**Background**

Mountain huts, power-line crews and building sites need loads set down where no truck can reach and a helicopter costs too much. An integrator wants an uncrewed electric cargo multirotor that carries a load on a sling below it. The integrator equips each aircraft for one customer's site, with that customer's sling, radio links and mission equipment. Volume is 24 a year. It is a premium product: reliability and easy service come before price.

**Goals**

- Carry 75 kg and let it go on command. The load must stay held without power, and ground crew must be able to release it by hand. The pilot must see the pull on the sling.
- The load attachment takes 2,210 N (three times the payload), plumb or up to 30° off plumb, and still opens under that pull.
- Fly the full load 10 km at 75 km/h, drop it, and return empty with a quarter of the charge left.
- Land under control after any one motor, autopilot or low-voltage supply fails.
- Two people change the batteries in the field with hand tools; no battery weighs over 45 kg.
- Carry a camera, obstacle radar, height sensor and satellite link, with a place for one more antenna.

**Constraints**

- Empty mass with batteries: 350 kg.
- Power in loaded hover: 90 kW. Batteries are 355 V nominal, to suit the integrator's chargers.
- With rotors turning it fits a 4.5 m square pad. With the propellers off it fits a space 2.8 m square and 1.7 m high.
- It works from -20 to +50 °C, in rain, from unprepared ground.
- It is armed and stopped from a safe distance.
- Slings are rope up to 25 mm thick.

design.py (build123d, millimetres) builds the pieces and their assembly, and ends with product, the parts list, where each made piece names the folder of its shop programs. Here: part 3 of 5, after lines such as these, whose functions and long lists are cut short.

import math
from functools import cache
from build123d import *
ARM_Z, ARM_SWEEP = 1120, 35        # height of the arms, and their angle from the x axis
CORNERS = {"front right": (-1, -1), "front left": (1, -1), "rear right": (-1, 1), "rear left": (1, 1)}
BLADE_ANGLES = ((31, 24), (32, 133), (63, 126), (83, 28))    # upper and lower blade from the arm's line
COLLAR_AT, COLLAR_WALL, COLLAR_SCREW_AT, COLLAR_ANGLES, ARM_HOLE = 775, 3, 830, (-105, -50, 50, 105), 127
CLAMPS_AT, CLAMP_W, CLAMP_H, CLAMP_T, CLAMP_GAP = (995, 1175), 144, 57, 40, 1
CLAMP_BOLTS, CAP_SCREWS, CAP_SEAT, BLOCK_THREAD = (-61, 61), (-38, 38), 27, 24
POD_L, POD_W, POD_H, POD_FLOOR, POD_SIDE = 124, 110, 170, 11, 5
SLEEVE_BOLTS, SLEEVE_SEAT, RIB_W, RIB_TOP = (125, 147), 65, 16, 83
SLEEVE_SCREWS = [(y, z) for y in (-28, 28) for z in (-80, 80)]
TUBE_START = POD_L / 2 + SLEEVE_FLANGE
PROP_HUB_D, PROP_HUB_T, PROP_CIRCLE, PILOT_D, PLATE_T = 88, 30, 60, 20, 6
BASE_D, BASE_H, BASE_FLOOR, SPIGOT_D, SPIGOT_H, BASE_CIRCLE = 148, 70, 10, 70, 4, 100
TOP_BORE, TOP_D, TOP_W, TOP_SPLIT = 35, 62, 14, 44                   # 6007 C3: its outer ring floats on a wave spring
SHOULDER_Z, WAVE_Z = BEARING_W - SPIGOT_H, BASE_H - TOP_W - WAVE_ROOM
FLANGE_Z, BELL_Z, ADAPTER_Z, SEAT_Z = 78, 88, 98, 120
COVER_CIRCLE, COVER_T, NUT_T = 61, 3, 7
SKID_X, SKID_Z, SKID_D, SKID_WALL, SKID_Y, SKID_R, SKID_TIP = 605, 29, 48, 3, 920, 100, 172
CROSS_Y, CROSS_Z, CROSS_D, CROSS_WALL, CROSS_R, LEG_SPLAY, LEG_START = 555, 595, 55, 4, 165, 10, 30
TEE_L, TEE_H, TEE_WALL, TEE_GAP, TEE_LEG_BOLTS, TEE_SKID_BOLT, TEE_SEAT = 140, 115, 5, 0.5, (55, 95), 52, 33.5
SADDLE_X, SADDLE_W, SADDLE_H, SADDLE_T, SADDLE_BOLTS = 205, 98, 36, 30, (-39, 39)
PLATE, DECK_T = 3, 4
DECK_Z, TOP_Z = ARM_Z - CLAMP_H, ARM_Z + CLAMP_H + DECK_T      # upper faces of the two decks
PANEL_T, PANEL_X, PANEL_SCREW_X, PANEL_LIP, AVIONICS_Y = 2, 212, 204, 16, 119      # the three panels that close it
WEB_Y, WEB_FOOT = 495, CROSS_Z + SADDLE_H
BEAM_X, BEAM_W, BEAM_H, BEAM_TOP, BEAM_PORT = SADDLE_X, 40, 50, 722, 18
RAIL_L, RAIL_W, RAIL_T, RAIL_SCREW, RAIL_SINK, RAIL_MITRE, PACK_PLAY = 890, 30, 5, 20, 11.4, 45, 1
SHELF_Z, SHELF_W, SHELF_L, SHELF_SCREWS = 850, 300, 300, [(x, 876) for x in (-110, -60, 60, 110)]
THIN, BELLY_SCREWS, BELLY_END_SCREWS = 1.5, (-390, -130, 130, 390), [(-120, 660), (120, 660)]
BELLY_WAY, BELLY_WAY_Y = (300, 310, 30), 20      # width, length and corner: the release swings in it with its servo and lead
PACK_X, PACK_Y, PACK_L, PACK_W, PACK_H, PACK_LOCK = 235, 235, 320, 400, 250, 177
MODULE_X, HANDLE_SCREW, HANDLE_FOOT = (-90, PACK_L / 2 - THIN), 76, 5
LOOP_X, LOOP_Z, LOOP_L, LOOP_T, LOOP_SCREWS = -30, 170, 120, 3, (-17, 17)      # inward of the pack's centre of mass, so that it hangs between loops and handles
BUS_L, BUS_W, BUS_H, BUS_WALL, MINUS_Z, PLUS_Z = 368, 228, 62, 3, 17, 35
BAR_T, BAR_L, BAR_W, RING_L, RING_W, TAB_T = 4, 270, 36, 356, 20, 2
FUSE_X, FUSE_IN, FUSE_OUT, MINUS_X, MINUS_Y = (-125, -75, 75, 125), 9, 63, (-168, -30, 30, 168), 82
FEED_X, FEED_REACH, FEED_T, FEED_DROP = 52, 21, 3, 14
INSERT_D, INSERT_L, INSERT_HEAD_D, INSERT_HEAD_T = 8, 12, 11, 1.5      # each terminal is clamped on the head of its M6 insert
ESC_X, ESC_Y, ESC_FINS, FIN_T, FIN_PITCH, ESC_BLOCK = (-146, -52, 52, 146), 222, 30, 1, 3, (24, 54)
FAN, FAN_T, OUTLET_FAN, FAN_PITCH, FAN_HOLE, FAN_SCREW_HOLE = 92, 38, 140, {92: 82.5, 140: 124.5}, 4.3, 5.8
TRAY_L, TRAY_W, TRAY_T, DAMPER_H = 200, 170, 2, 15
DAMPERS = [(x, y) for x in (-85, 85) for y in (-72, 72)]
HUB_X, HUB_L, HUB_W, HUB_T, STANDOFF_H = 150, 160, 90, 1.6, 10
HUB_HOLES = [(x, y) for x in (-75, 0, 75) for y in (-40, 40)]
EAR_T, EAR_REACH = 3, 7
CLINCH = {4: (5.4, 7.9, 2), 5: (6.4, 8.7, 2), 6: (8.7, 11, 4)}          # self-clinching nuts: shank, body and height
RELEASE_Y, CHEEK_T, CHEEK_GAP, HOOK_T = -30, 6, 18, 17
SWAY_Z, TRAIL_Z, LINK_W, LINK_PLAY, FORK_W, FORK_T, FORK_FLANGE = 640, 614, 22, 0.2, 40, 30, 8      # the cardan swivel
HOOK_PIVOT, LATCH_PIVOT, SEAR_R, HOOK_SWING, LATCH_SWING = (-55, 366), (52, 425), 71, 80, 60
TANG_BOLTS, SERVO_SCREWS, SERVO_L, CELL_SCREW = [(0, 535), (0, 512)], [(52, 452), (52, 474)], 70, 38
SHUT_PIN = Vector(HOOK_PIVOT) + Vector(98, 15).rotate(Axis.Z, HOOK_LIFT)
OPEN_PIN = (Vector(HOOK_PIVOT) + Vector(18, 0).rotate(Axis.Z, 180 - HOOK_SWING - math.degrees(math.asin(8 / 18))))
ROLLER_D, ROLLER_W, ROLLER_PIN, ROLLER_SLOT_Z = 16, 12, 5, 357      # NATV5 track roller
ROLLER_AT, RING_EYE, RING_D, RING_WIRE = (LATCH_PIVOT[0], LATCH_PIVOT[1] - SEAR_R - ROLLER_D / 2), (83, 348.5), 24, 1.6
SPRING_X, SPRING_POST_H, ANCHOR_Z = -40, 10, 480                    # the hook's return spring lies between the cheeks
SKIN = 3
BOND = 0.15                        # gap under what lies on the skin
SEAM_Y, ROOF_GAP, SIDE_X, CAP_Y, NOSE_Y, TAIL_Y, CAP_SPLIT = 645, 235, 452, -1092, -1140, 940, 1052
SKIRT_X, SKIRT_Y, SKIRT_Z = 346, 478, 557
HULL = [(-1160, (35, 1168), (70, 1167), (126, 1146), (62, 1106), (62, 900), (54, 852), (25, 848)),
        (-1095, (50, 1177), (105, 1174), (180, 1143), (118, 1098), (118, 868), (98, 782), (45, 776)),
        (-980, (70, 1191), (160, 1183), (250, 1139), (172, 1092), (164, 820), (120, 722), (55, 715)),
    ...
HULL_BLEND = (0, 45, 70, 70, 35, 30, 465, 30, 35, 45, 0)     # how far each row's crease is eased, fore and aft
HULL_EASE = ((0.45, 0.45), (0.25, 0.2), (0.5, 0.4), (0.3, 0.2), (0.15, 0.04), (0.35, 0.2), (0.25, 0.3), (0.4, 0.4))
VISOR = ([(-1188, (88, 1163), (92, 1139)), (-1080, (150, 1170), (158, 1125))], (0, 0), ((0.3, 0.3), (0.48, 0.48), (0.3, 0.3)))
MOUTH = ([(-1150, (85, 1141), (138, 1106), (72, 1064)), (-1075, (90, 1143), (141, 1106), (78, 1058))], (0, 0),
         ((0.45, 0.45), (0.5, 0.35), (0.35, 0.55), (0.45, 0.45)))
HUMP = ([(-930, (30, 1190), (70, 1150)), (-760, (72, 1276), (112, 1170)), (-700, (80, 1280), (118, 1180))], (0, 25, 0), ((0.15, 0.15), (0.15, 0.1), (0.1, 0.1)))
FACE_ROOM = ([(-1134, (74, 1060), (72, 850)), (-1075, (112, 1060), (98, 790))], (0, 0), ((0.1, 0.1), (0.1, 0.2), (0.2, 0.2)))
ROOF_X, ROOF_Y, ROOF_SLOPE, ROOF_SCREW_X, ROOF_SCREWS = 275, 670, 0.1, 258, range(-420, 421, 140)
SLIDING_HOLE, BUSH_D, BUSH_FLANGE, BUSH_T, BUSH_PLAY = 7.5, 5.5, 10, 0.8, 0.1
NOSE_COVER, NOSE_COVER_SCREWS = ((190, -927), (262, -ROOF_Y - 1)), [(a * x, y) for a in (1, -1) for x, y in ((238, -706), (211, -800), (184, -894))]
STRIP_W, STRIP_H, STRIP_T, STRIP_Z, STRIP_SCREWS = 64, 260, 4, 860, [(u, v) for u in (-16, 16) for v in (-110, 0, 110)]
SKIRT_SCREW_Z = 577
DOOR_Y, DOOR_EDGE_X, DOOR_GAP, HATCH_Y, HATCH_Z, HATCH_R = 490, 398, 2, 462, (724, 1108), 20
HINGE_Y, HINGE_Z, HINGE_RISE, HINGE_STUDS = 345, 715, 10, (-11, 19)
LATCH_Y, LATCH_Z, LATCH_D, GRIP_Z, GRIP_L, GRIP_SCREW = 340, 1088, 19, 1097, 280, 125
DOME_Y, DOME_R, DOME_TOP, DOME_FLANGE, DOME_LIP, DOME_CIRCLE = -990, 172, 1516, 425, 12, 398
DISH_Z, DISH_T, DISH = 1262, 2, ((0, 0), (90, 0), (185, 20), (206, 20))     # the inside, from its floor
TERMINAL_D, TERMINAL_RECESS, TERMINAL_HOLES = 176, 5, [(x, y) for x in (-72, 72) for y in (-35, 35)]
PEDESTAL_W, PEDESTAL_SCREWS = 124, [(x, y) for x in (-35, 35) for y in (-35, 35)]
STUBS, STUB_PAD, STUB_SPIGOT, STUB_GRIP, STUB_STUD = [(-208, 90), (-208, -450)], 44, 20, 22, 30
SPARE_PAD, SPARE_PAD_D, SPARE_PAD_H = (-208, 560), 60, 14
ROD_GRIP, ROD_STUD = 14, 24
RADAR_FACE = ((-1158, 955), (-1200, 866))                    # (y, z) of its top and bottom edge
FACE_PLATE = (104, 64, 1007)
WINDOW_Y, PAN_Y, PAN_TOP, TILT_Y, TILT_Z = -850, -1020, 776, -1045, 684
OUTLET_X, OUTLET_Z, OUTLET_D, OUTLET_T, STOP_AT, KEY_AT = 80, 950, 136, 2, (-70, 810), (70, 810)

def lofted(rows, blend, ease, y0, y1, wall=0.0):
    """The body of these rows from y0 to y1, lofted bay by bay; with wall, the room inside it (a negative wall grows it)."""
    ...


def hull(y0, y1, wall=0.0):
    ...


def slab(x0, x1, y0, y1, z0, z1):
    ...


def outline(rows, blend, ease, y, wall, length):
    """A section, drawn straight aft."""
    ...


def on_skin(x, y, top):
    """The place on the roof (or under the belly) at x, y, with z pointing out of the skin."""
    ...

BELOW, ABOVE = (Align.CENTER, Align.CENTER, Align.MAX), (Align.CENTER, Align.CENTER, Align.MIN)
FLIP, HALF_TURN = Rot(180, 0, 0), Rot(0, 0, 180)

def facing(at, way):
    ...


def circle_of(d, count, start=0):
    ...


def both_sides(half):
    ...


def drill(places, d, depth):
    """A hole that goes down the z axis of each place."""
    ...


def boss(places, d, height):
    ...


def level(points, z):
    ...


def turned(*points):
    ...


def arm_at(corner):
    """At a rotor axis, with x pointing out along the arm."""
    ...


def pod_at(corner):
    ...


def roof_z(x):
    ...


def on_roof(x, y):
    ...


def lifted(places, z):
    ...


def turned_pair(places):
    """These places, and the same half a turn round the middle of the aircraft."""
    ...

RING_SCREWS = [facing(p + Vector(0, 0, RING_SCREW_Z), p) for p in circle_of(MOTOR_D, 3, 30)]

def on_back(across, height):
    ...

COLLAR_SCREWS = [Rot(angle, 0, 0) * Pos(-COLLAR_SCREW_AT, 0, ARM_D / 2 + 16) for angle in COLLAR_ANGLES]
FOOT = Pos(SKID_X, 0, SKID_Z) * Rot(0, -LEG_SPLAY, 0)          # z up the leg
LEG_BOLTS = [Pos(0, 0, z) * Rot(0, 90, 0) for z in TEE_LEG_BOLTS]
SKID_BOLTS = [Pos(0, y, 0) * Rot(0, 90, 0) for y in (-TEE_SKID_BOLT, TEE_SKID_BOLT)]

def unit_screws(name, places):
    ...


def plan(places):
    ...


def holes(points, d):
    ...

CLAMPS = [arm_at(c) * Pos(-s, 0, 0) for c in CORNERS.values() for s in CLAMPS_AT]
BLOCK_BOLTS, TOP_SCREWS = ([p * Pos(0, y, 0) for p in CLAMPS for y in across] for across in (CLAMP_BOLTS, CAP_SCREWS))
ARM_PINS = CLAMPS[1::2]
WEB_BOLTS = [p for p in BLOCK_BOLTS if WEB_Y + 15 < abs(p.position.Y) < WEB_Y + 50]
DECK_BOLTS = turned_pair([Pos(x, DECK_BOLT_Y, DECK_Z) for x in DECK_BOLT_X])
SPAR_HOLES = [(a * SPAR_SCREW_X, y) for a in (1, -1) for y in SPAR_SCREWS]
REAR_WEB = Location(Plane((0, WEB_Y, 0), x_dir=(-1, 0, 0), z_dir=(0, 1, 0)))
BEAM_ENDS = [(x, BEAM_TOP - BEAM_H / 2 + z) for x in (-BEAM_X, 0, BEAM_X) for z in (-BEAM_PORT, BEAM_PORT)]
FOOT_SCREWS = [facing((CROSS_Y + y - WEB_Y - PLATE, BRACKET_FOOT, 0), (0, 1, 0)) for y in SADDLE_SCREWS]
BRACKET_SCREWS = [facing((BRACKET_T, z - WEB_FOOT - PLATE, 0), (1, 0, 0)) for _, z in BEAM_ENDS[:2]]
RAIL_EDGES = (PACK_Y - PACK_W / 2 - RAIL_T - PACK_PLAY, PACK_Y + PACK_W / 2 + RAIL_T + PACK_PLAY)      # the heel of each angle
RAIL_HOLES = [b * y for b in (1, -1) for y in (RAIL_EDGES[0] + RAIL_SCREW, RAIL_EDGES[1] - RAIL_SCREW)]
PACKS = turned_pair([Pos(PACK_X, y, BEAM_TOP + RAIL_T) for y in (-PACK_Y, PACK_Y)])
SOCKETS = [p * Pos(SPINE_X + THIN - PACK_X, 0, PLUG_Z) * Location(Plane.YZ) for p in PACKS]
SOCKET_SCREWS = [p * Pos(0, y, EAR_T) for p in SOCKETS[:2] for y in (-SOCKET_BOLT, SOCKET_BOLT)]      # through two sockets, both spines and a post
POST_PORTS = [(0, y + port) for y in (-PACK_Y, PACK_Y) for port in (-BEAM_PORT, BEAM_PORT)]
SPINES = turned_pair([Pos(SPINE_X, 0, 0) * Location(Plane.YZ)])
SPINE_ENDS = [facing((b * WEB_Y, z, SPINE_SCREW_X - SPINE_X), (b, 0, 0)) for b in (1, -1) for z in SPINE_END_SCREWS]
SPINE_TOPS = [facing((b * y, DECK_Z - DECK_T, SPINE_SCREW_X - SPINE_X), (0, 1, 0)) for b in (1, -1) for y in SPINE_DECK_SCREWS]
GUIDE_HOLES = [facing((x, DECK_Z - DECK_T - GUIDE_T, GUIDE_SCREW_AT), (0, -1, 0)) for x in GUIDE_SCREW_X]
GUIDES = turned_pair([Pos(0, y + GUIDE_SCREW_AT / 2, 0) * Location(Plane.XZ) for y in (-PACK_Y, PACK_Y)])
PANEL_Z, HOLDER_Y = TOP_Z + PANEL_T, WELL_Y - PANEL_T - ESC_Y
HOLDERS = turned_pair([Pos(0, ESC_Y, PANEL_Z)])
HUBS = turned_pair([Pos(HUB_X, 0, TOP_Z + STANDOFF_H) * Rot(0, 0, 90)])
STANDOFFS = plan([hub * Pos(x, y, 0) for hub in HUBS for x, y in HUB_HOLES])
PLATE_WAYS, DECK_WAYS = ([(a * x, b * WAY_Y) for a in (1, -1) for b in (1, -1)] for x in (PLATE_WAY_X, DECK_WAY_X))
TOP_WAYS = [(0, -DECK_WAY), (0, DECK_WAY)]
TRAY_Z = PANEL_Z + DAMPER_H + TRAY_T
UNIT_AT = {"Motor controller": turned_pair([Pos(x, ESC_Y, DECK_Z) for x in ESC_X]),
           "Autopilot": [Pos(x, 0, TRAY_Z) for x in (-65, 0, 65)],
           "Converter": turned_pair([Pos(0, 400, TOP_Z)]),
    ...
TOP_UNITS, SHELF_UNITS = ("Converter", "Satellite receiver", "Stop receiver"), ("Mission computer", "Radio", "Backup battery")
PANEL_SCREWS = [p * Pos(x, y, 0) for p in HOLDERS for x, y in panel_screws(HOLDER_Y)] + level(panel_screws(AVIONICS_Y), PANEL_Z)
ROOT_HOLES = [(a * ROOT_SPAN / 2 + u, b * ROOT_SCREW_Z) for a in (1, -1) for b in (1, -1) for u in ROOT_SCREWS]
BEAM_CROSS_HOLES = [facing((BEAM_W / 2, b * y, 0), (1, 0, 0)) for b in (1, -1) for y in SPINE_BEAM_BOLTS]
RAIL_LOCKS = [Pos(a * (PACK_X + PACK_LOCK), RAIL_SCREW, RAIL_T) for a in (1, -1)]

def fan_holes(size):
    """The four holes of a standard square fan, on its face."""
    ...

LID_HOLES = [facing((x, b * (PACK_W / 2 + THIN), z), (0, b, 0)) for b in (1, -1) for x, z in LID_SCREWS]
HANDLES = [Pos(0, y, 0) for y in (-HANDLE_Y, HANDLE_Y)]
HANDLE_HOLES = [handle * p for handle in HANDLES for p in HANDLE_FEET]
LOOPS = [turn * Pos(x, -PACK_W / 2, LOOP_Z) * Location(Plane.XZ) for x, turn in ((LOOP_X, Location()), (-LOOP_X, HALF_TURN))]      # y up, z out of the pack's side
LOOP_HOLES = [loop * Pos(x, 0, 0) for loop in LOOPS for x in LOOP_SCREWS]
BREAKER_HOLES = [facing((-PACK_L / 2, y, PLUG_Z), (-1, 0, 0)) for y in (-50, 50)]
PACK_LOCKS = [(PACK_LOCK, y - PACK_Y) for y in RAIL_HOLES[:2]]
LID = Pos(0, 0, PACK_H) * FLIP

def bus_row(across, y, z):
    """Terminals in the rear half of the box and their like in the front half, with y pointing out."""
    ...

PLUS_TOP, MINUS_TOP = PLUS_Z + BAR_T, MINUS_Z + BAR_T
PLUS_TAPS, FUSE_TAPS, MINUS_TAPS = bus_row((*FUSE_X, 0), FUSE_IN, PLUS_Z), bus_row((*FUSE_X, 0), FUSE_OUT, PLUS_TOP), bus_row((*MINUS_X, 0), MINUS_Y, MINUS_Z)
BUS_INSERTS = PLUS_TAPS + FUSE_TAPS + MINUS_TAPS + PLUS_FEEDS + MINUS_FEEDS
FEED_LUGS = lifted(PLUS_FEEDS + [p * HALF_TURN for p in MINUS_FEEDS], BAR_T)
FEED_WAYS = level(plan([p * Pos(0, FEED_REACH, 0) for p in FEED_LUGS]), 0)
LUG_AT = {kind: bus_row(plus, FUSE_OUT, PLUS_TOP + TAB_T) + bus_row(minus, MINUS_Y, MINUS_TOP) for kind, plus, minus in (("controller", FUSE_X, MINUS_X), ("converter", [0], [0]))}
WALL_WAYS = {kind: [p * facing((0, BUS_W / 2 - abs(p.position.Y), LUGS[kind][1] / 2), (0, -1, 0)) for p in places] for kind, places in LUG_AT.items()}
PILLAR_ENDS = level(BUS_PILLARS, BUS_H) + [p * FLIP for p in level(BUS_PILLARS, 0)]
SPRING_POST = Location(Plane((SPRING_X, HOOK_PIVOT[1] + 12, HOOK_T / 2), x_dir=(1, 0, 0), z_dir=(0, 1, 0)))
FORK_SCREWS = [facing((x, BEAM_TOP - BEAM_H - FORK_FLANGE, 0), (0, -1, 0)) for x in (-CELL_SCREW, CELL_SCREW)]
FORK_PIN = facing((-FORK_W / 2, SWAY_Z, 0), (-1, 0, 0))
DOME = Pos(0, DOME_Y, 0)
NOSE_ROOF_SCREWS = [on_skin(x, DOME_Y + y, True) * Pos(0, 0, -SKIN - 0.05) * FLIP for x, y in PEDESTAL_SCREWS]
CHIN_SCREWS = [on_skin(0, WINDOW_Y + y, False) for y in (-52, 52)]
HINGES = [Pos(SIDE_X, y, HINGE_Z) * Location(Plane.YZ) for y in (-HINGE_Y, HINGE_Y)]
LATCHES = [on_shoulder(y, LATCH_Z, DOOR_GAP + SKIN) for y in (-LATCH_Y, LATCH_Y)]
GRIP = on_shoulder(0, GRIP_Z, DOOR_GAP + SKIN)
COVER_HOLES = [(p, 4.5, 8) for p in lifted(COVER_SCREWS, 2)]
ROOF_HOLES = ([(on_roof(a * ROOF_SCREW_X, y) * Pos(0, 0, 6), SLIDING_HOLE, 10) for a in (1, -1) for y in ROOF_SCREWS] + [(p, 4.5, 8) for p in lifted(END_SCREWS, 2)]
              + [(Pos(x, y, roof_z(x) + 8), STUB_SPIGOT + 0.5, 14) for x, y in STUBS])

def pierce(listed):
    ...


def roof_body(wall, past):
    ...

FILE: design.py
def make_roof_cover():
    with BuildPart() as roof:
        add(roof_body(0, 6))
        add(roof_body(SKIN, 14), mode=Mode.SUBTRACT)
        add(slab(-ROOF_X, ROOF_X, -ROOF_Y, ROOF_Y, 1100, 1400), mode=Mode.INTERSECT)
        pierce(ROOF_HOLES)
    return roof.part


def make_nose_cover():
    """It carries the roof cover's line on to the dome, over a hand hole above the computer's plugs."""
    (_, y0), (_, y1) = NOSE_COVER
    with BuildPart() as cover:
        add(hull(y0 - 6, y1 + 6, -SKIN - BOND))
        add(hull(y0 - 14, y1 + 14, -BOND), mode=Mode.SUBTRACT)
        with BuildSketch(Plane.XY.offset(ARM_Z + 40)):
            Polygon(*both_sides(NOSE_COVER), align=None)
        extrude(amount=100, mode=Mode.INTERSECT)
        pierce(COVER_HOLES)
    return cover.part


def make_seam_strip():
    with BuildPart() as strip:
        with BuildSketch():
            RectangleRounded(STRIP_W, STRIP_H, 5)
            holes(STRIP_SCREWS, 4)
        extrude(amount=STRIP_T)
    return strip.part


# ---------------------------------------------------------------- dome
RIM_Z = DISH_Z + DISH_T + DISH[-1][1]
TERMINAL_SCREWS = [p * FLIP for p in level(TERMINAL_HOLES, 0)]


def dome_body(wall, past):
    """A cap with 3 degrees of draft that flares into a flange, whose lip hangs over the dish."""
    r, centre, draft = DOME_R - wall, DOME_TOP - DOME_R, math.radians(3)
    touch, floor, rim = (r * math.cos(draft), centre + r * math.sin(draft)), RIM_Z + SKIN - wall, DOME_FLANGE / 2 - wall
    foot = RIM_Z + SKIN - DOME_LIP - past
    with BuildPart() as dome:
        with BuildSketch(Plane.XZ):
            with BuildLine():
                RadiusArc((0, centre + r), touch, r)
                FilletPolyline(touch, (touch[0] + (touch[1] - floor) * math.tan(draft), floor), (DOME_CIRCLE / 2, floor), radius=17 + wall)
                lip = FilletPolyline((DOME_CIRCLE / 2, floor), (rim, floor), (rim + (floor - foot) * math.tan(draft), foot), radius=6 - wall)
                Polyline(lip @ 1, (0, foot), (0, centre + r))
            make_face()
        revolve(axis=Axis.Z)
    return dome.part


def make_dome():
    with BuildPart() as dome:
        add(dome_body(0, 0))
        add(dome_body(SKIN, 10), mode=Mode.SUBTRACT)
        drill(level(circle_of(DOME_CIRCLE, 12), RIM_Z + SKIN), 4.5, SKIN)
    return dome.part


def make_dome_dish():
    """z is 0 on its floor."""
    with BuildPart() as dish:
        turned(*DISH, *[(r + 0.2 * (0 < r < DISH[-1][0]), z - DISH_T) for r, z in reversed(DISH)])
        drill([Location()], 20, DISH_T)
        drill(level(PEDESTAL_SCREWS + TERMINAL_HOLES, 0), 4.5, DISH_T)
        drill(level(circle_of(DOME_CIRCLE, 12), DISH[-1][1]), CLINCH[4][0], DISH_T)
    return dish.part


def make_pedestal():
    with BuildPart() as pedestal:
        with BuildSketch(Pos(0, DOME_Y, DISH_Z)):
            RectangleRounded(PEDESTAL_W, PEDESTAL_W, 14)
            Rectangle(PEDESTAL_W - 12, 44, mode=Mode.SUBTRACT)
            Rectangle(44, PEDESTAL_W - 12, mode=Mode.SUBTRACT)
        extrude(amount=-110)
        with BuildSketch(Plane.YZ):          # a wedge fairs it into the brow
            front = DOME_Y - PEDESTAL_W / 2
            Polygon((front, 1200), (CAP_Y + 2, 1181), (CAP_Y + 2, 1160), (front, 1160), align=None)
        extrude(amount=38, both=True)
        add(hull(CAP_Y - 6, DOME_Y + 70, -BOND), mode=Mode.SUBTRACT)
        drill([DOME * p for p in level(PEDESTAL_SCREWS, DISH_Z)], 3.3, 22)
        drill(NOSE_ROOF_SCREWS, 3.3, 22)
    return pedestal.part


def make_satellite_terminal():
    with BuildPart() as terminal:
        Cylinder(TERMINAL_D / 2, 16, align=ABOVE)
        Cylinder(35, 90, align=ABOVE)
        with Locations(Pos(0, 0, 100) * Rot(-40, 0, 0)):
            Cone(25, 90, 44)
        drill([FLIP], 112, TERMINAL_RECESS)
        drill(TERMINAL_SCREWS, 4, 10)
    return terminal.part


def make_hump():
    """The fairing behind the pedestal."""
    y0, y1 = DOME_Y + PEDESTAL_W / 2 + 1, HUMP[0][-1][0]
    with BuildPart() as hump:
        add(lofted(*HUMP, y0, y1))
        add(lofted(*HUMP, y0 + 60, y1 - 4, 4), mode=Mode.SUBTRACT)
        add(hull(y0 - 10, y1 + 10, -SKIN - 2 * BOND), mode=Mode.SUBTRACT)
    return hump.part


# ---------------------------------------------------------------- nose fittings
RADAR = Location(Plane((0, (RADAR_FACE[0][0] + RADAR_FACE[1][0]) / 2, (RADAR_FACE[0][1] + RADAR_FACE[1][1]) / 2), x_dir=(1, 0, 0),
                       z_dir=(0, RADAR_FACE[1][1] - RADAR_FACE[0][1], RADAR_FACE[0][0] - RADAR_FACE[1][0])))
RADAR_SCREWS, RADAR_DEPTH, MOUTH_DEPTH = [(-55, 0), (55, 0)], 22, 16
MOUTH_SCREWS = [facing((x, MOUTH[0][0][0] + 3, 1106), (0, -1, 0)) for x in (-108, 108)]
CHEEK_OPENING, CHEEK_SCREWS, CHEEK_SEAT = (34, 140), [(0, y) for y in (-60, 0, 60)], 2


@cache
def nose_tip():
    """The hull ahead of the shell, with a spigot that enters it."""
    with BuildPart() as tip:
        add(hull(NOSE_Y, CAP_Y))
        add(outline(HULL, HULL_BLEND, HULL_EASE, CAP_Y, SKIN + 0.3, 10))
    return tip.part


def make_brow_cap():
    with BuildPart() as front:
        add(lofted(*VISOR, VISOR[0][0][0], CAP_Y - 0.2))
        add(lofted(*MOUTH, MOUTH[0][0][0], CAP_Y - 0.4))
    with BuildPart() as cap:
        add(nose_tip())
        split(bisect_by=Plane.XY.offset(CAP_SPLIT + BOND))
        add(front.part)
        add(Pos(0, -1, 0) * outline(*MOUTH, MOUTH[0][0][0], 4, MOUTH_DEPTH + 1) & slab(-200, 200, -1200, -1000, 1000, 1130), mode=Mode.SUBTRACT)
        with BuildSketch(Plane.XZ.offset(-NOSE_Y)):
            with Locations((0, 1102)):
                RectangleRounded(170, 44, 16)
        extrude(amount=-70, mode=Mode.SUBTRACT)
        drill(MOUTH_SCREWS, 3.3, 28)
    return cap.part


def make_mouth_grille():
    y = MOUTH[0][0][0] + MOUTH_DEPTH
    with BuildPart() as grille:
        add(Pos(0, 3, 0) * outline(*MOUTH, MOUTH[0][0][0], 4.3, MOUTH_DEPTH - 3) & slab(-200, 200, -1200, -1000, 1000, 1129.7))
        with Locations((0, y, 1102)):
            with GridLocations(56, 0, 3, 1):
                Box(52, 2 * MOUTH_DEPTH, 40, mode=Mode.SUBTRACT)
            with GridLocations(7, 0, 23, 1):
                Box(2, 5, 42, align=(Align.CENTER, Align.MAX, Align.CENTER))
        drill(MOUTH_SCREWS, 4.8, MOUTH_DEPTH)
    return grille.part


def make_face_cap():
    (y0, z0), (y1, z1) = RADAR_FACE
    width, height, middle = FACE_PLATE
    with BuildPart() as cap:
        add(nose_tip())
        split(bisect_by=Plane.XY.offset(CAP_SPLIT), keep=Keep.BOTTOM)
        add(lofted(*FACE_ROOM, FACE_ROOM[0][0][0], FACE_ROOM[0][-1][0]), mode=Mode.SUBTRACT)
        with BuildSketch(Plane.YZ):
            Polygon((y0, z0), (y1, z1), (y1 + 12, z1 - 8), (-1118, 822), (-1118, z0 + 16), align=None)
        extrude(amount=76, both=True)
        with Locations(RADAR):
            Box(136, 76, RADAR_DEPTH, align=BELOW, mode=Mode.SUBTRACT)
        drill([RADAR * p for p in level(RADAR_SCREWS, -RADAR_DEPTH)], 3.3, 14)
        drill([facing((0, -1110, 895), (0, 1, 0))], 14, 62)
        with Locations((0, NOSE_Y, middle)):
            Box(width + 1, 4, height + 1, mode=Mode.SUBTRACT)
    return cap.part


def make_radar():
    with BuildPart() as radar:
        Box(90, 70, 18, align=ABOVE)
        Box(126, 30, EAR_T, align=ABOVE)
        drill(level(RADAR_SCREWS, EAR_T), 4.5, EAR_T)
    return radar.part


def make_radar_lid():
    with BuildPart() as lid:
        with BuildSketch():
            RectangleRounded(166, 102, 8)
        extrude(amount=6)
        chamfer(lid.faces().sort_by(Axis.Z)[-1].edges(), 3)
        with BuildSketch():
            Rectangle(135.4, 75.4)
            Rectangle(131, 71, mode=Mode.SUBTRACT)
        extrude(amount=-3)
        boss(level(RADAR_SCREWS, EAR_T - RADAR_DEPTH), 13, RADAR_DEPTH - EAR_T)      # the radar's screws hold the lid too
        with Locations(*level(RADAR_SCREWS, 6)):
            CounterBoreHole(2.25, 4.25, 6)
    return lid.part


def make_face_plate():
    with BuildPart() as plate:
        with BuildSketch():
            RectangleRounded(*FACE_PLATE[:2], 2)
        extrude(amount=2)
    return plate.part


def make_cheek_frame():
    with BuildPart() as frame:
        with BuildSketch():
            RectangleRounded(44, 156, 4)
            Rectangle(*CHEEK_OPENING, mode=Mode.SUBTRACT)
        extrude(amount=CHEEK_SEAT + 4)
        with Locations((0, 0, CHEEK_SEAT)):
            Box(9, CHEEK_OPENING[1] + 2, 12, align=BELOW)
        drill(level(CHEEK_SCREWS, CHEEK_SEAT), 3.3, 12)
    return frame.part


def make_cheek_grille():
    width, height = (size - 0.6 for size in CHEEK_OPENING)
    with BuildPart() as grille:
        with BuildSketch():
            Rectangle(width, height)
            with GridLocations(14, 20, 3, 8), Locations((0, 0), (7, 10)):
                Polygon((5.5, 0), (0, 8), (-5.5, 0), (0, -8), align=None, mode=Mode.SUBTRACT)
            with Locations(*CHEEK_SCREWS):
                Circle(6)
            holes(CHEEK_SCREWS, 4.8)
        extrude(amount=4)
        with BuildSketch():
            Rectangle(width, height)
            Rectangle(width - 3, height - 3, mode=Mode.SUBTRACT)
        extrude(amount=4)
    return grille.part


def chin_plate(y, length, width):
    """A plate that follows the chin."""
    with BuildPart() as plate:
        with BuildSketch(Pos(0, y, 600)):
            RectangleRounded(width, length, 10)
        extrude(amount=200)
        add(hull(y - length / 2 - 6, y + length / 2 + 6, -BOND - 3), mode=Mode.INTERSECT)
        add(hull(y - length / 2 - 12, y + length / 2 + 12, -BOND), mode=Mode.SUBTRACT)
    return plate.part


def chin_boss(y, d, top):
    """A plumb boss that starts inside the chin plate."""
    with BuildPart() as post:
        boss([Pos(0, y, 600)], d, top - 600)
        add(hull(y - d, y + d, -1.5), mode=Mode.INTERSECT)
    return post.part


GIMBAL_SCREWS, ALTIMETER_Z = [(-13, PAN_Y), (13, PAN_Y)], 720


def make_gimbal_seat():
    with BuildPart() as seat:
        add(chin_plate(PAN_Y, 116, 112))
        add(chin_boss(PAN_Y, 58, PAN_TOP + 4))
        drill([Pos(0, PAN_Y, PAN_TOP)], 48, 100)
        drill(level(GIMBAL_SCREWS, PAN_TOP + 4), 4.5, 4)
        drill([Pos(0, PAN_Y, PAN_TOP + 4)], 10, 4)
    return seat.part


def make_sensor_plate():
    with BuildPart() as plate:
        add(chin_plate(WINDOW_Y, 140, 170))
        add(chin_boss(WINDOW_Y, 48, ALTIMETER_Z))
        drill([Pos(0, WINDOW_Y, ALTIMETER_Z)], 38.3, 100)
        drill(lifted(CHIN_SCREWS, 5), 4.5, 6)
    return plate.part


def make_altimeter():
    with BuildPart() as altimeter:
        Cylinder(19, 36, align=BELOW)
        Cylinder(22, 12, align=ABOVE)
    return altimeter.part


def make_gimbal_base():
    with BuildPart() as base:
        boss([Pos(0, PAN_Y, PAN_TOP - 24)], 44, 24)
        drill(level(GIMBAL_SCREWS, PAN_TOP), 4, 8)
        drill([Pos(0, PAN_Y, PAN_TOP - 24) * FLIP], 8.05, 10)
    return base.part


ROLL_Y = PAN_Y + 34


def make_gimbal_arm():
    with BuildPart() as arm:
        boss([Pos(0, PAN_Y, TILT_Z + 31)], 38, PAN_TOP - 24 - TILT_Z - 31)
        boss([Pos(0, PAN_Y, PAN_TOP - 24)], 8, 10)
        with BuildSketch(Plane.YZ):
            Polygon((PAN_Y + 10, TILT_Z + 31), (PAN_Y + 18, TILT_Z + 31), (ROLL_Y + 2, TILT_Z + 10), (ROLL_Y + 14, TILT_Z + 10),
                    (ROLL_Y + 8, TILT_Z + 24), (PAN_Y + 20, TILT_Z + 37), (PAN_Y + 10, TILT_Z + 37), align=None)
        extrude(amount=9, both=True)
        boss([facing((0, ROLL_Y, TILT_Z), (0, 1, 0))], 34, 18)
        drill([facing((0, ROLL_Y, TILT_Z), (0, -1, 0))], 8.05, 10)
    return arm.part


def make_gimbal_fork():
    """Its bevelled cheeks fall away aft, and pass under the chin at full pan and roll."""
    with BuildPart() as fork:
        with BuildSketch(Plane.YZ.offset(40)):
            with BuildLine():
                FilletPolyline(*[(TILT_Y + y, TILT_Z + z) for y, z in ((-26, 22), (-26, -12), (5, -42), (32, -36), (59, -12), (59, 4), (10, 26))], radius=12, close=True)
            make_face()
        extrude(amount=12)
        chamfer(fork.faces().sort_by(Axis.X)[-1].edges(), 8)
        mirror(about=Plane.YZ)
        add(slab(-44, 44, ROLL_Y - 7, ROLL_Y, TILT_Z - 9, TILT_Z + 6))
        boss([facing((0, ROLL_Y, TILT_Z), (0, 1, 0))], 8, 10)
        drill([facing((a * 40, TILT_Y, TILT_Z), (-a, 0, 0)) for a in (1, -1)], 8.05, 8)
    return fork.part


def make_camera():
    with BuildPart() as camera:
        with Locations((0, TILT_Y, TILT_Z)):
            Cylinder(25, 79.6, rotation=(0, 90, 0))
            Cylinder(4, 96, rotation=(0, 90, 0))
        add(slab(-39.8, 39.8, TILT_Y - 56, TILT_Y, TILT_Z - 25, TILT_Z + 25))
        add(slab(-27, 27, TILT_Y - 48, TILT_Y - 12, TILT_Z - 48, TILT_Z))
        add(slab(-35, 35, TILT_Y - 57, TILT_Y - 48, TILT_Z + 10, TILT_Z + 20), mode=Mode.SUBTRACT)
    return camera.part


# ---------------------------------------------------------------- antennas, door and tail fittings
def make_rod_boss(at, foot, gap=BOND):
    x, y = at
    with BuildPart() as post:
        with Locations((x, y, foot)):
            Cone(34, 46, 130, align=ABOVE)
        fillet(post.edges().sort_by(Axis.Z)[0], 8)
        add(hull(y - 52, y + 52, -gap), mode=Mode.SUBTRACT)
        drill([Pos(x, y, foot + 130)], 52, 130 - ROD_GRIP)
        drill([Pos(x, y, foot + ROD_GRIP)], 12.5, ROD_GRIP)
    return post.part


def make_rod_antenna(length):
    with BuildPart() as rod:
        turned((0, ROD_STUD), (6, ROD_STUD), (6, 0), (10, 0), (10, -length / 4), (7.5, -length / 4 - 5), (7.5, -length + 2), (5.5, -length), (0, -length))
    return rod.part


STUB_Z = roof_z(STUBS[0][0]) + 14


def make_stub_pad():
    x = STUBS[0][0]
    with BuildPart() as pad:
        boss([Pos(x, 0, STUB_Z - 20)], STUB_PAD, 20)
        chamfer(pad.edges().sort_by(Axis.Z)[-1], 2)
        split(bisect_by=Plane(on_roof(x, 0)).offset(SKIN + 2 * BOND))
        boss([Pos(x, 0, STUB_Z - STUB_GRIP)], STUB_SPIGOT, STUB_GRIP)
        drill([Pos(x, 0, STUB_Z)], 8.5, STUB_GRIP)
    return pad.part


def make_spare_pad():
    """The seat of a third antenna."""
    x, y = SPARE_PAD
    with BuildPart() as pad:
        boss([Pos(x, y, on_skin(x, y, True).position.Z + SPARE_PAD_H - 30)], SPARE_PAD_D, 30)
        chamfer(pad.edges().sort_by(Axis.Z)[-1], 2)
        add(hull(y - SPARE_PAD_D, y + SPARE_PAD_D, -SKIN - 2 * BOND), mode=Mode.SUBTRACT)
    return pad.part


def make_stub_antenna():
    with BuildPart() as stub:
        turned((0, -STUB_STUD), (4, -STUB_STUD), (4, 0), (20, 0), (18, 56), (15, 59), (0, 59))
    return stub.part


def make_hinge_leaf(moving):
    """x along the pin, y up, z out of the side. Each leaf has an M5 stud."""
    y0, y1, z0 = (0, 27, DOOR_GAP + SKIN) if moving else (-18, 0, 0)
    with BuildPart() as leaf:
        add(slab(-24, 24, y0 + 6 * moving, y1 - 6 * (not moving), z0, HINGE_RISE))
        for x0, x1 in ((-11.9, 11.9),) if moving else ((-24, -12), (12, 24)):
            add(slab(x0, x1, y0, y1, HINGE_RISE - 4.5, HINGE_RISE))
            boss([facing((x0, 0, HINGE_RISE), (1, 0, 0))], 10, x1 - x0)
        boss([Pos(0, HINGE_STUDS[moving], z0 - 11)], 5, 11)
        if moving:
            drill([facing((24, 0, HINGE_RISE), (1, 0, 0))], 4.05, 48)
        else:
            boss([facing((-24, 0, HINGE_RISE), (1, 0, 0))], 4, 48)
    return leaf.part


def make_latch_housing():
    with BuildPart() as housing:
        Cylinder(15, 4, align=ABOVE)
        Cylinder(LATCH_D / 2, 13, align=BELOW)
        Hole(5.03)
    return housing.part


def make_latch_lever():
    with BuildPart() as lever:
        with BuildSketch(Plane.XY.offset(4)):
            SlotCenterToCenter(40, 28, rotation=90)
        extrude(amount=7)
        chamfer(lever.faces().sort_by(Axis.Z)[-1].edges(), 2)
        boss([Pos(0, 0, -13.1)], 10, 17.1)
        with Locations((0, 0, -13.1)):
            Box(7, 7, 2.8, align=BELOW)
        drill([Pos(0, 0, -15.9) * FLIP], 4, 10)
    return lever.part


def make_latch_cam():
    """The ramps on its tongue draw the door onto its seal."""
    grip = -2 * SKIN - DOOR_GAP
    with BuildPart() as cam:
        with BuildSketch(Plane.YZ):
            Polygon((-9, -16.1), (18, -16.1), (24, grip - 3), (32, grip - 3), (32, grip), (22, grip), (16, -13.1), (-9, -13.1), align=None)
        extrude(amount=9, both=True)
        with BuildSketch(Plane.XZ.offset(-18)):
            Polygon((9, grip - 1.6), (9, grip), (3, grip), align=None)
            mirror(about=Plane.YZ)
        extrude(amount=-14, mode=Mode.SUBTRACT)
        Box(7.1, 7.1, 40, mode=Mode.SUBTRACT)
    return cam.part


def make_door_grip():
    with BuildPart() as grip:
        with BuildSketch():
            RectangleRounded(GRIP_L, 42, 8)
        extrude(amount=14)
        chamfer(grip.faces().sort_by(Axis.Z)[-1].edges(), 3)
        with BuildSketch(Plane.XY.offset(2)):
            RectangleRounded(GRIP_L - 60, 26, 6)
        extrude(amount=12, mode=Mode.SUBTRACT)
        drill([Pos(x, 0, 0) * FLIP for x in (-GRIP_SCREW, GRIP_SCREW)], 3.3, 12)
    return grip.part


def make_outlet_grille():
    with BuildSketch() as slots:
        Circle(OUTLET_D / 2)
        with GridLocations(0, 10, 1, 14):
            Rectangle(OUTLET_D + 2, 2.5, mode=Mode.SUBTRACT)
        with GridLocations(46, 0, 2, 1):
            Rectangle(3, OUTLET_D + 2, mode=Mode.SUBTRACT)
    with BuildPart() as grille:
        with BuildSketch():
            RectangleRounded(OUTLET_FAN + 8, OUTLET_FAN + 8, 12)
            add([slot for slot in slots.faces() if slot.area > 50], mode=Mode.SUBTRACT)
            holes(plan(fan_holes(OUTLET_FAN)), FAN_SCREW_HOLE)
        extrude(amount=OUTLET_T)
    return grille.part


def make_grommet():
    with BuildPart() as grommet:
        turned((2.5, 2), (6, 2), (7, 0), (5, 0), (5, -SKIN), (5.8, -SKIN), (4.8, -SKIN - 2), (2.5, -SKIN - 2))
    return grommet.part


def make_wall_grommet(bore, hole, wall):
    """Its flange lies under z = 0."""
    r0, r = bore / 2, hole / 2
    with BuildPart() as grommet:
        turned((r0, -2), (r + 3, -2), (r + 3, 0), (r, 0), (r, wall), (r + 0.8, wall), (r - 1, wall + 2), (r0, wall + 2))
    return grommet.part


def make_belly_grommet():
    """A grommet strip, laid round the edge of the belly's opening."""
    width, length, corner = BELLY_WAY
    with BuildPart() as strip:
        for z, height, lap in ((-2, 2, 3), (0, THIN, 0), (THIN, 2, 0.8)):
            with BuildSketch(Plane.XY.offset(z)):
                RectangleRounded(width + 2 * lap, length + 2 * lap, corner + lap)
                RectangleRounded(width - 8, length - 8, corner - 4, mode=Mode.SUBTRACT)
            extrude(amount=height)
        chamfer(strip.faces().sort_by(Axis.Z)[-1].outer_wire().edges(), 1.8)
    return strip.part


def make_panel_switch(head):
    """For a 22 mm panel hole."""
    with BuildPart() as switch:
        turned((0, -34), (10, -34), (10, -14), (11, -14), (11, 0), (15, 0), (15, 10), (head / 2, 10), (head / 2, 17), (head / 2 - 6, 22), (0, 23))
    return switch.part


# ---------------------------------------------------------------- standard parts
def make_cap_screw(d, length):
    head = {3: 5.5, 4: 7, 5: 8.5, 6: 10, 8: 13}[d]
    with BuildPart() as screw:
        turned((0, -length), (d / 2 - 0.4, -length), (d / 2, 0.4 - length), (d / 2, 0), (head / 2, 0), (head / 2, 0.9 * d), (head / 2 - 0.1 * d, d), (0, d))
        with BuildSketch(Plane.XY.offset(d)):
            RegularPolygon({3: 2.5, 4: 3, 5: 4, 6: 5, 8: 6}[d] / 2, 6, major_radius=False)
        extrude(amount=-0.55 * d, mode=Mode.SUBTRACT)
    return screw.part


def make_button_screw(d, length):
    with BuildPart() as screw:
        turned((0, -length), (d / 2 - 0.4, -length), (d / 2, 0.4 - length), (d / 2, 0), (0.95 * d, 0), (0.95 * d, 0.08 * d), (0.8 * d, 0.3 * d), (0.4 * d, 0.55 * d), (0, 0.55 * d))
        with BuildSketch(Plane.XY.offset(0.55 * d)):
            RegularPolygon(0.31 * d, 6, major_radius=False)
        extrude(amount=-0.33 * d, mode=Mode.SUBTRACT)
    return screw.part


def make_flat_screw(d, length):
    with BuildPart() as screw:
        turned((0, -length), (d / 2 - 0.4, -length), (d / 2, 0.4 - length), (d / 2, -0.62 * d), (1.12 * d, 0), (0, 0))
    return screw.part


def make_tapping_screw(length):
    with BuildPart() as screw:
        turned((0, -length), (0.4, -length), (2.1, 3.4 - length), (2.1, 0), (4, 0), (4, 2), (2.6, 3.4), (0, 3.4))
    return screw.part


def make_fan_screw():
    """ST5.5 x 16: it cuts its thread in a fan's 4.3 holes."""
    with BuildPart() as screw:
        turned((0, -16), (0.55, -16), (2.75, -11.6), (2.75, 0), (5.2, 0), (5.2, 2.6), (3.5, 4.5), (0, 4.5))
    return screw.part


def make_nut(d, flats, height):
    with BuildPart() as nut:
        with BuildSketch():
            RegularPolygon(flats / 2, 6, major_radius=False)
            Circle(d / 2, mode=Mode.SUBTRACT)
        extrude(amount=height)
    return nut.part


def make_clinch_nut(d):
    shank, body, height = CLINCH[d]
    with BuildPart() as nut:
        turned((d / 2, -0.9), (shank / 2, -0.9), (shank / 2, 0), (body / 2, 0), (body / 2, height), (d / 2, height))
    return nut.part


def make_pin(d, length):
    """A dowel, or a spring pin as its hole squeezes it; the slit is left out"""
    with BuildPart() as pin:
        Cylinder(d / 2, length, align=ABOVE)
        chamfer(pin.edges().filter_by(GeomType.CIRCLE), 0.5)
    return pin.part


def make_shoulder_screw(length):
    with BuildPart() as screw:
        turned((0, -length - 13), (3.5, -length - 13), (4, -length - 12.5), (4, -length), (4.99, -length), (4.99, 0), (8, 0), (8, 7), (0, 7))
        with BuildSketch(Plane.XY.offset(7)):
            RegularPolygon(2.5, 6, major_radius=False)
        extrude(amount=-4, mode=Mode.SUBTRACT)
    return screw.part


def make_insert(d, length):
    with BuildPart() as insert:
        Cylinder((d + 1) / 2, length, align=BELOW)
        Hole(d / 2)
    return insert.part


def make_bus_insert():
    with BuildPart() as insert:
        Cylinder(INSERT_HEAD_D / 2, INSERT_HEAD_T, align=BELOW)
        Cylinder(INSERT_D / 2, INSERT_L, align=BELOW)
        Hole(3)
    return insert.part


def make_flanged_bush(length):
    with BuildPart() as bush:
        Cylinder(BUSH_FLANGE / 2, BUSH_T, align=ABOVE)
        Cylinder(BUSH_D / 2, length, align=BELOW)
        Hole(2.15)
    return bush.part


def make_pin_screw():
    """The set screw of a collar."""
    with BuildPart() as screw:
        turned((0, -16), (2, -16), (3, -15), (3, 0), (0, 0))
    return screw.part


def make_flange_screw():
    with BuildPart() as screw:
        turned((0, -8), (2, -8), (2, 0), (6.5, 0), (6.5, 1), (3.5, 1), (3.5, 3.5), (0, 3.5))
    return screw.part


# ---------------------------------------------------------------- where the copies stand
def each(frames, places):
    return [frame * p for frame in frames for p in places]


def at_radius(d, count, start, z, flipped=False):
    return [p * FLIP if flipped else p for p in level(circle_of(d, count, start), z)]


def far_end(places, grip):
    """Where the nut of each bolt stands."""
    return [p * Pos(0, 0, -grip) * FLIP for p in places]


HERE = [Location()]
PODS = [pod_at(c) for c in CORNERS.values()]
ROTOR_NAMES = [f"{corner} {deck} rotor" for corner in CORNERS for deck in ("upper", "lower")]
MOTORS = each(PODS, [Pos(0, 0, POD_H / 2), Pos(0, 0, -POD_H / 2) * FLIP])
ROTORS = [m * Rot(0, 0, angle * way) for m, angle, way in zip(MOTORS, sum(BLADE_ANGLES, ()), (1, -1) * 4)]
SENSES = [-a * b * way for a, b in CORNERS.values() for way in (1, -1)]       # 1: counter-clockwise from above
PROPS = [r * Pos(0, 0, SEAT_Z + PROP_HUB_T / 2) * (FLIP if k % 2 else Location()) for k, r in enumerate(ROTORS)]
TEES = turned_pair([Pos(0, y, 0) * FOOT for y in (-CROSS_Y, CROSS_Y)])
SADDLES = turned_pair([Pos(x, CROSS_Y, CROSS_Z) * Location(Plane.YZ) for x in (-SADDLE_X, SADDLE_X)])

WEBS = turned_pair([REAR_WEB])
BRACKETS = turned_pair([Pos(x, WEB_Y + PLATE, WEB_FOOT + PLATE) * Location(Plane.YZ) for x in (-SADDLE_X, SADDLE_X)])
ROOT_WEBS = [arm_at(c) * Location(Plane((-sum(CLAMPS_AT) / 2, a * CLAMP_W / 2, 0), x_dir=(1, 0, 0), z_dir=(0, a, 0))) for c in CORNERS.values() for a in (1, -1)]
RELEASE = Pos(0, RELEASE_Y + CHEEK_GAP / 2 + CHEEK_T, 0) * Location(Plane.XZ)      # z = 0 on the rear cheek's outer face
LEVERS = RELEASE * Pos(0, 0, CHEEK_T + (CHEEK_GAP - HOOK_T) / 2)
HOOK_PIN, ROLLER = each([RELEASE], level([HOOK_PIVOT], CHEEK_GAP + 2 * CHEEK_T)), each([LEVERS], level([ROLLER_AT], HOOK_T / 2))
FORK = [Pos(0, RELEASE_Y, 0) * Location(Plane.YZ)]
SWIVEL_PINS = each(FORK, [FORK_PIN]) + [facing((FORK_W / 2, RELEASE_Y, TRAIL_Z), (1, 0, 0))]
SPRING_FOOT = Vector(SPRING_X, RELEASE_Y, HOOK_PIVOT[1] + 12 + SPRING_POST_H)
BUS = [Pos(0, 0, DECK_Z)]
FANS = each(HOLDERS, [Pos(x, 0, -PANEL_T) for x in ESC_X])
CHEEKS = [Pos(a * 143, CAP_Y, 978) * Location(Plane.XZ) for a in (1, -1)]
SKIRT_SEATS = turned_pair([facing((SKIRT_X + BUSH_PLAY, y, SKIRT_SCREW_Z), (1, 0, 0)) for y in BELLY_SCREWS])
ROOF_SEATS = [on_roof(a * ROOF_SCREW_X, y) * Pos(0, 0, SKIN + BOND + BUSH_PLAY) for a in (1, -1) for y in ROOF_SCREWS]
DOOR_LATCHES, DOOR_HINGES, DOOR_GRIPS = turned_pair(LATCHES), turned_pair(HINGES), turned_pair([GRIP])
SEAMS = [(1, 1), (1, -1), (-1, 1), (-1, -1)]
TEE_BOLTS = each(TEES, lifted(LEG_BOLTS + SKID_BOLTS, TEE_SEAT))
CROSS_BOLTS = each(PODS, [Pos(-s, 0, SLEEVE_SEAT) for s in SLEEVE_BOLTS])
SPINE_BOLTS = lifted([Pos(0, 0, BEAM_TOP - BEAM_H / 2) * p for p in BEAM_CROSS_HOLES], THIN)
SHELF_BOLTS = [facing((x, -WEB_Y, z), (0, 1, 0)) for x, z in SHELF_SCREWS]
TANG_AT = [RELEASE * p for p in level(TANG_BOLTS, CHEEK_GAP + 2 * CHEEK_T)]

AT = {
    "Skid": turned_pair(HERE),
    "Skid plug": turned_pair([Pos(SKID_X, y, SKID_TIP) for y in (-SKID_Y, SKID_Y)]),
    "Cross tube": [Pos(0, y, 0) for y in (CROSS_Y, -CROSS_Y)],
    "Skid tee": each(TEES, [Location(), HALF_TURN]),
    "Tee bolt": TEE_BOLTS,
    "Tee nut": far_end(TEE_BOLTS, 2 * TEE_SEAT),
    "Saddle": SADDLES,
    "Saddle screw": each(BRACKETS, FOOT_SCREWS),
    "Saddle cap": each(SADDLES, [HALF_TURN]),
    "Saddle bolt": each(each(SADDLES, [HALF_TURN]), on_back(SADDLE_BOLTS, SADDLE_H)),
    "Gear bracket": BRACKETS,
    "Bracket screw": each(BRACKETS, BRACKET_SCREWS),
    "Bulkhead": WEBS,
    "Beam": [Pos(x, 0, BEAM_TOP - BEAM_H / 2) for x in (-BEAM_X, 0, BEAM_X)],
    "Beam screw": each(WEBS, level(BEAM_ENDS[2:4], PLATE)),
    "Battery rail": turned_pair([Pos(0, RAIL_EDGES[0], BEAM_TOP), Pos(0, RAIL_EDGES[1], BEAM_TOP) * HALF_TURN]),
    "Rail screw": level([(x, y) for x in (-BEAM_X, 0, BEAM_X) for y in RAIL_HOLES], BEAM_TOP + RAIL_T),
    "Rail nut": far_end(level([(p.position.X, y) for y in RAIL_HOLES for p in RAIL_LOCKS], BEAM_TOP), 0),
    "Post": level([(0, -PACK_Y), (0, PACK_Y)], BEAM_TOP),
    "Post bolt": [p * FLIP for p in level(POST_PORTS, BEAM_TOP - BEAM_H)],
    "Post screw": level(POST_PORTS, DECK_Z),
    "Spine": SPINES,
    "Spine screw": each(SPINES, lifted(SPINE_ENDS, PLATE)) + each(SPINES, lifted(SPINE_TOPS, DECK_T)),
    "Spine nut": each(SPINES, far_end(SPINE_ENDS + SPINE_TOPS, THIN)),
    "Spine bolt": SPINE_BOLTS,
    "Spine bolt nut": far_end(SPINE_BOLTS, BEAM_W + 2 * THIN),
    "Pack socket": SOCKETS,
    "Socket screw": SOCKET_SCREWS,
    "Socket nut": far_end(SOCKET_SCREWS, BEAM_W + 2 * (THIN + EAR_T)),
    "Pack guide": GUIDES,
    "Guide screw": each(GUIDES, GUIDE_HOLES),
    "Nose shelf": [Pos(0, 0, SHELF_Z - TRAY_T)],
    "Shelf screw": SHELF_BOLTS,
    "Shelf nut": far_end(SHELF_BOLTS, PLATE + TRAY_T),
    "Main deck": [Pos(0, 0, DECK_Z - DECK_T)],
    "Deck bolt": DECK_BOLTS,
    "Deck nut": far_end(DECK_BOLTS, DECK_T + PLATE),
    "Top deck": [Pos(0, 0, TOP_Z - DECK_T)],
    "Spar": turned_pair(HERE),
    "Spar screw": [p * FLIP for p in level(SPAR_HOLES, DECK_Z - DECK_T)],
    "Roof rail": turned_pair(HERE),
    "Roof rail screw": level(SPAR_HOLES, TOP_Z + 3),
    "Clamp block": each(CLAMPS, [Location(Plane.YZ) * HALF_TURN]),
    "Block screw": [p * Pos(0, 0, -CLAMP_H - DECK_T - PLATE * any(p is q for q in WEB_BOLTS)) * FLIP for p in BLOCK_BOLTS],
    "Clamp cap": each(CLAMPS, [Location(Plane.YZ)]),
    "Clamp bolt": lifted(BLOCK_BOLTS, CAP_SEAT),
    "Root web": ROOT_WEBS,
    "Root screw": each(ROOT_WEBS, level(ROOT_HOLES, DECK_T)),
    "Top deck screw": lifted(TOP_SCREWS, TOP_Z - ARM_Z),
    "Arm pin": lifted(ARM_PINS, CLAMP_H),
    "Arm pin nut": far_end(ARM_PINS, CLAMP_H + DECK_T),
    "Arm tube A": [arm_at(c) for c in CORNERS.values() if c[0] != c[1]],
    "Arm tube B": [arm_at(c) for c in CORNERS.values() if c[0] == c[1]],
    "Collar insert": each([arm_at(c) for c in CORNERS.values()], lifted(COLLAR_SCREWS, -1.5)),
    "Collar screw": each([arm_at(c) for c in CORNERS.values()], COLLAR_SCREWS),
    "Collar seal": [arm_at(c) * facing((-COLLAR_AT - 6, 0, 0), (1, 0, 0)) for c in CORNERS.values()],
    "Pod sleeve": PODS,
    "Pod box": PODS,
    "Sleeve screw": each(PODS, [facing((-TUBE_START, y, z), (-1, 0, 0)) for y, z in SLEEVE_SCREWS]),
    "Sleeve bolt": CROSS_BOLTS,
    "Sleeve nut": far_end(CROSS_BOLTS, 2 * SLEEVE_SEAT),
    "Motor base": MOTORS,
    "Stator": MOTORS,
    "Bearing outer": lifted(MOTORS, -SPIGOT_H),
    "Bearing inner": lifted(MOTORS, -SPIGOT_H),
    "Top bearing outer": lifted(MOTORS, BASE_H - TOP_W),
    "Top bearing inner": lifted(MOTORS, BASE_H - TOP_W),
    "Wave spring": lifted(MOTORS, WAVE_Z),
    "Lock nut": lifted(MOTORS, -SPIGOT_H - NUT_T),
    "Bearing cover": MOTORS,
    "Cover screw": each(MOTORS, at_radius(COVER_CIRCLE, 3, 30, -SPIGOT_H - COVER_T, True)),
    "Motor screw": each(MOTORS, at_radius(BASE_CIRCLE, 6, 0, BASE_FLOOR)),
    "Motor shaft": ROTORS,
    "Bell": ROTORS,
    "Rotor ring": ROTORS,
    "Ring screw": each(ROTORS, lifted(RING_SCREWS, -0.08)),
    "Magnet set": ROTORS,
    "Prop adapter": ROTORS,
    "Adapter screw": each(ROTORS, at_radius(PROP_CIRCLE, 6, 30, SEAT_Z - 7)),
    "Propeller CCW": [p for p, sense in zip(PROPS, SENSES) if sense > 0],
    "Propeller CW": [p for p, sense in zip(PROPS, SENSES) if sense < 0],
    "Prop plate": lifted(ROTORS, SEAT_Z + PROP_HUB_T),
    "Prop bolt": each(ROTORS, at_radius(PROP_CIRCLE, 6, 0, SEAT_Z + PROP_HUB_T + PLATE_T)),
    "Bus base": BUS,
    "Bus lid": BUS,
    "Pillar insert": each(BUS, PILLAR_ENDS),
    "Bus lid screw": each(BUS, lifted(PILLAR_ENDS[:4], BUS_WALL)),
    "Bus screw": each(BUS, lifted(PILLAR_ENDS[4:], DECK_T)),
    "Plus bar": lifted(BUS, PLUS_Z),
    "Minus bar": lifted(BUS, MINUS_Z),
    "Bus insert": each(BUS, BUS_INSERTS),
    "Fuse": each(BUS, bus_row(FUSE_X, (FUSE_IN + FUSE_OUT) / 2, PLUS_TOP)),
    "Converter fuse": each(BUS, bus_row([0], (FUSE_IN + FUSE_OUT) / 2, PLUS_TOP)),
    "Controller lug": each(BUS, LUG_AT["controller"]),
    "Converter lug": each(BUS, LUG_AT["converter"]),
    "Feed lug": each(BUS, FEED_LUGS),
    "Terminal screw": each(BUS, lifted(PLUS_TAPS, BAR_T + TAB_T) + lifted(LUG_AT["controller"] + LUG_AT["converter"], TAB_T) + lifted(FEED_LUGS, FEED_T)),
    "Controller grommet": each(BUS, WALL_WAYS["controller"]),
    "Converter grommet": each(BUS, WALL_WAYS["converter"]),
    "Feed grommet": each(BUS, FEED_WAYS),
    "Deck grommet": level(DECK_WAYS, DECK_Z - DECK_T) + level(TOP_WAYS, TOP_Z - DECK_T),
    "Plate grommet": level(PLATE_WAYS, TOP_Z),
    **UNIT_AT,
    "Controller screw": unit_screws("Motor controller", UNIT_AT["Motor controller"]),
    "Unit screw": [p for name in UNIT_AT if name != "Motor controller" for p in unit_screws(name, UNIT_AT[name])],
    "Unit nut": far_end([p for name in ("Autopilot", *SHELF_UNITS) for p in unit_screws(name, UNIT_AT[name])], EAR_T + TRAY_T),
    "Fan": FANS,
    "Fan holder": each(HOLDERS, [FLIP]),
    "Fan screw": each(FANS, lifted(fan_holes(FAN), PANEL_T)),
    "Holder screw": PANEL_SCREWS,
    "Avionics plate": [Pos(0, 0, PANEL_Z) * FLIP],
    "Damper": level(DAMPERS, PANEL_Z),
    "Damper nut": far_end(level(DAMPERS, PANEL_Z), PANEL_T),
    "Avionics tray": [Pos(0, 0, TRAY_Z - TRAY_T)],
    "Tray screw": level(DAMPERS, TRAY_Z),
    "Standoff": level(STANDOFFS, TOP_Z),
    "Hub board": HUBS,
    "Board screw": each(HUBS, level(HUB_HOLES, HUB_T)),
    "Battery case": PACKS,
    "Cell module": PACKS,
    "Battery lid": each(PACKS, [LID]),
    "Pack breaker": PACKS,
    "Pack handle": each(PACKS, HANDLES),
    "Pack screw": each(PACKS, BREAKER_HOLES),
    "Handle screw": each(PACKS, lifted(HANDLE_HOLES, THIN + HANDLE_FOOT)),
    "Carry loop": each(PACKS, LOOPS),
    "Loop screw": each(PACKS, lifted(LOOP_HOLES, LOOP_T)),
    "Loop nut": each(PACKS, far_end(LOOP_HOLES, THIN)),
    "Lid screw": each(PACKS, LID_HOLES),
    "Pack lock screw": each(PACKS, level(PACK_LOCKS, THIN)),
    "Swivel fork": FORK,
    "Cell screw": each(FORK, FORK_SCREWS),
    "Swivel link": [Pos(0, RELEASE_Y, 0)],
    "Swivel pin": SWIVEL_PINS,
    "Swivel washer": far_end(SWIVEL_PINS, FORK_W),
    "Swivel nut": far_end(SWIVEL_PINS, FORK_W + 1.6),
    "Load cell": [Pos(0, RELEASE_Y, 0)],
    "Release cheek": [RELEASE, RELEASE * Pos(0, 0, CHEEK_T + CHEEK_GAP)],
    "Load hook": [LEVERS],
    "Release latch": [LEVERS],
    "Roller hub": lifted(ROLLER, -ROLLER_W / 2),
    "Roller ring": lifted(ROLLER, 0.5 - ROLLER_W / 2),
    "Roller pin": lifted(ROLLER, -8),
    "Pull ring": [LEVERS * Pos(*RING_EYE, HOOK_T - 1.15) * Pos(0, -RING_D / 2 - 1.15, 0)],
    "Spring post": [LEVERS * SPRING_POST],
    "Hook spring": [Pos(SPRING_FOOT)],
    "Hook pin": HOOK_PIN,
    "Hook washer": far_end(HOOK_PIN, CHEEK_GAP + 2 * CHEEK_T),
    "Hook nut": far_end(HOOK_PIN, CHEEK_GAP + 2 * CHEEK_T + 1.6),
    "Stop pin": each([RELEASE], level([SHUT_PIN, OPEN_PIN], 0)),
    "Anchor pin": each([RELEASE], level([(SPRING_X, ANCHOR_Z)], 0)),
    "Servo case": [RELEASE],
    "Servo output": [RELEASE],
    "Servo screw": each([RELEASE], level(SERVO_SCREWS, CHEEK_T)),
    "Tang bolt": TANG_AT,
    "Tang nut": far_end(TANG_AT, CHEEK_GAP + 2 * CHEEK_T),
    "Belly plate": [Pos(0, 0, SKIRT_Z)],
    "Belly grommet": [Pos(0, BELLY_WAY_Y, SKIRT_Z)],
    "Belly screw": each(WEBS, level(BELLY_END_SCREWS, PLATE)),
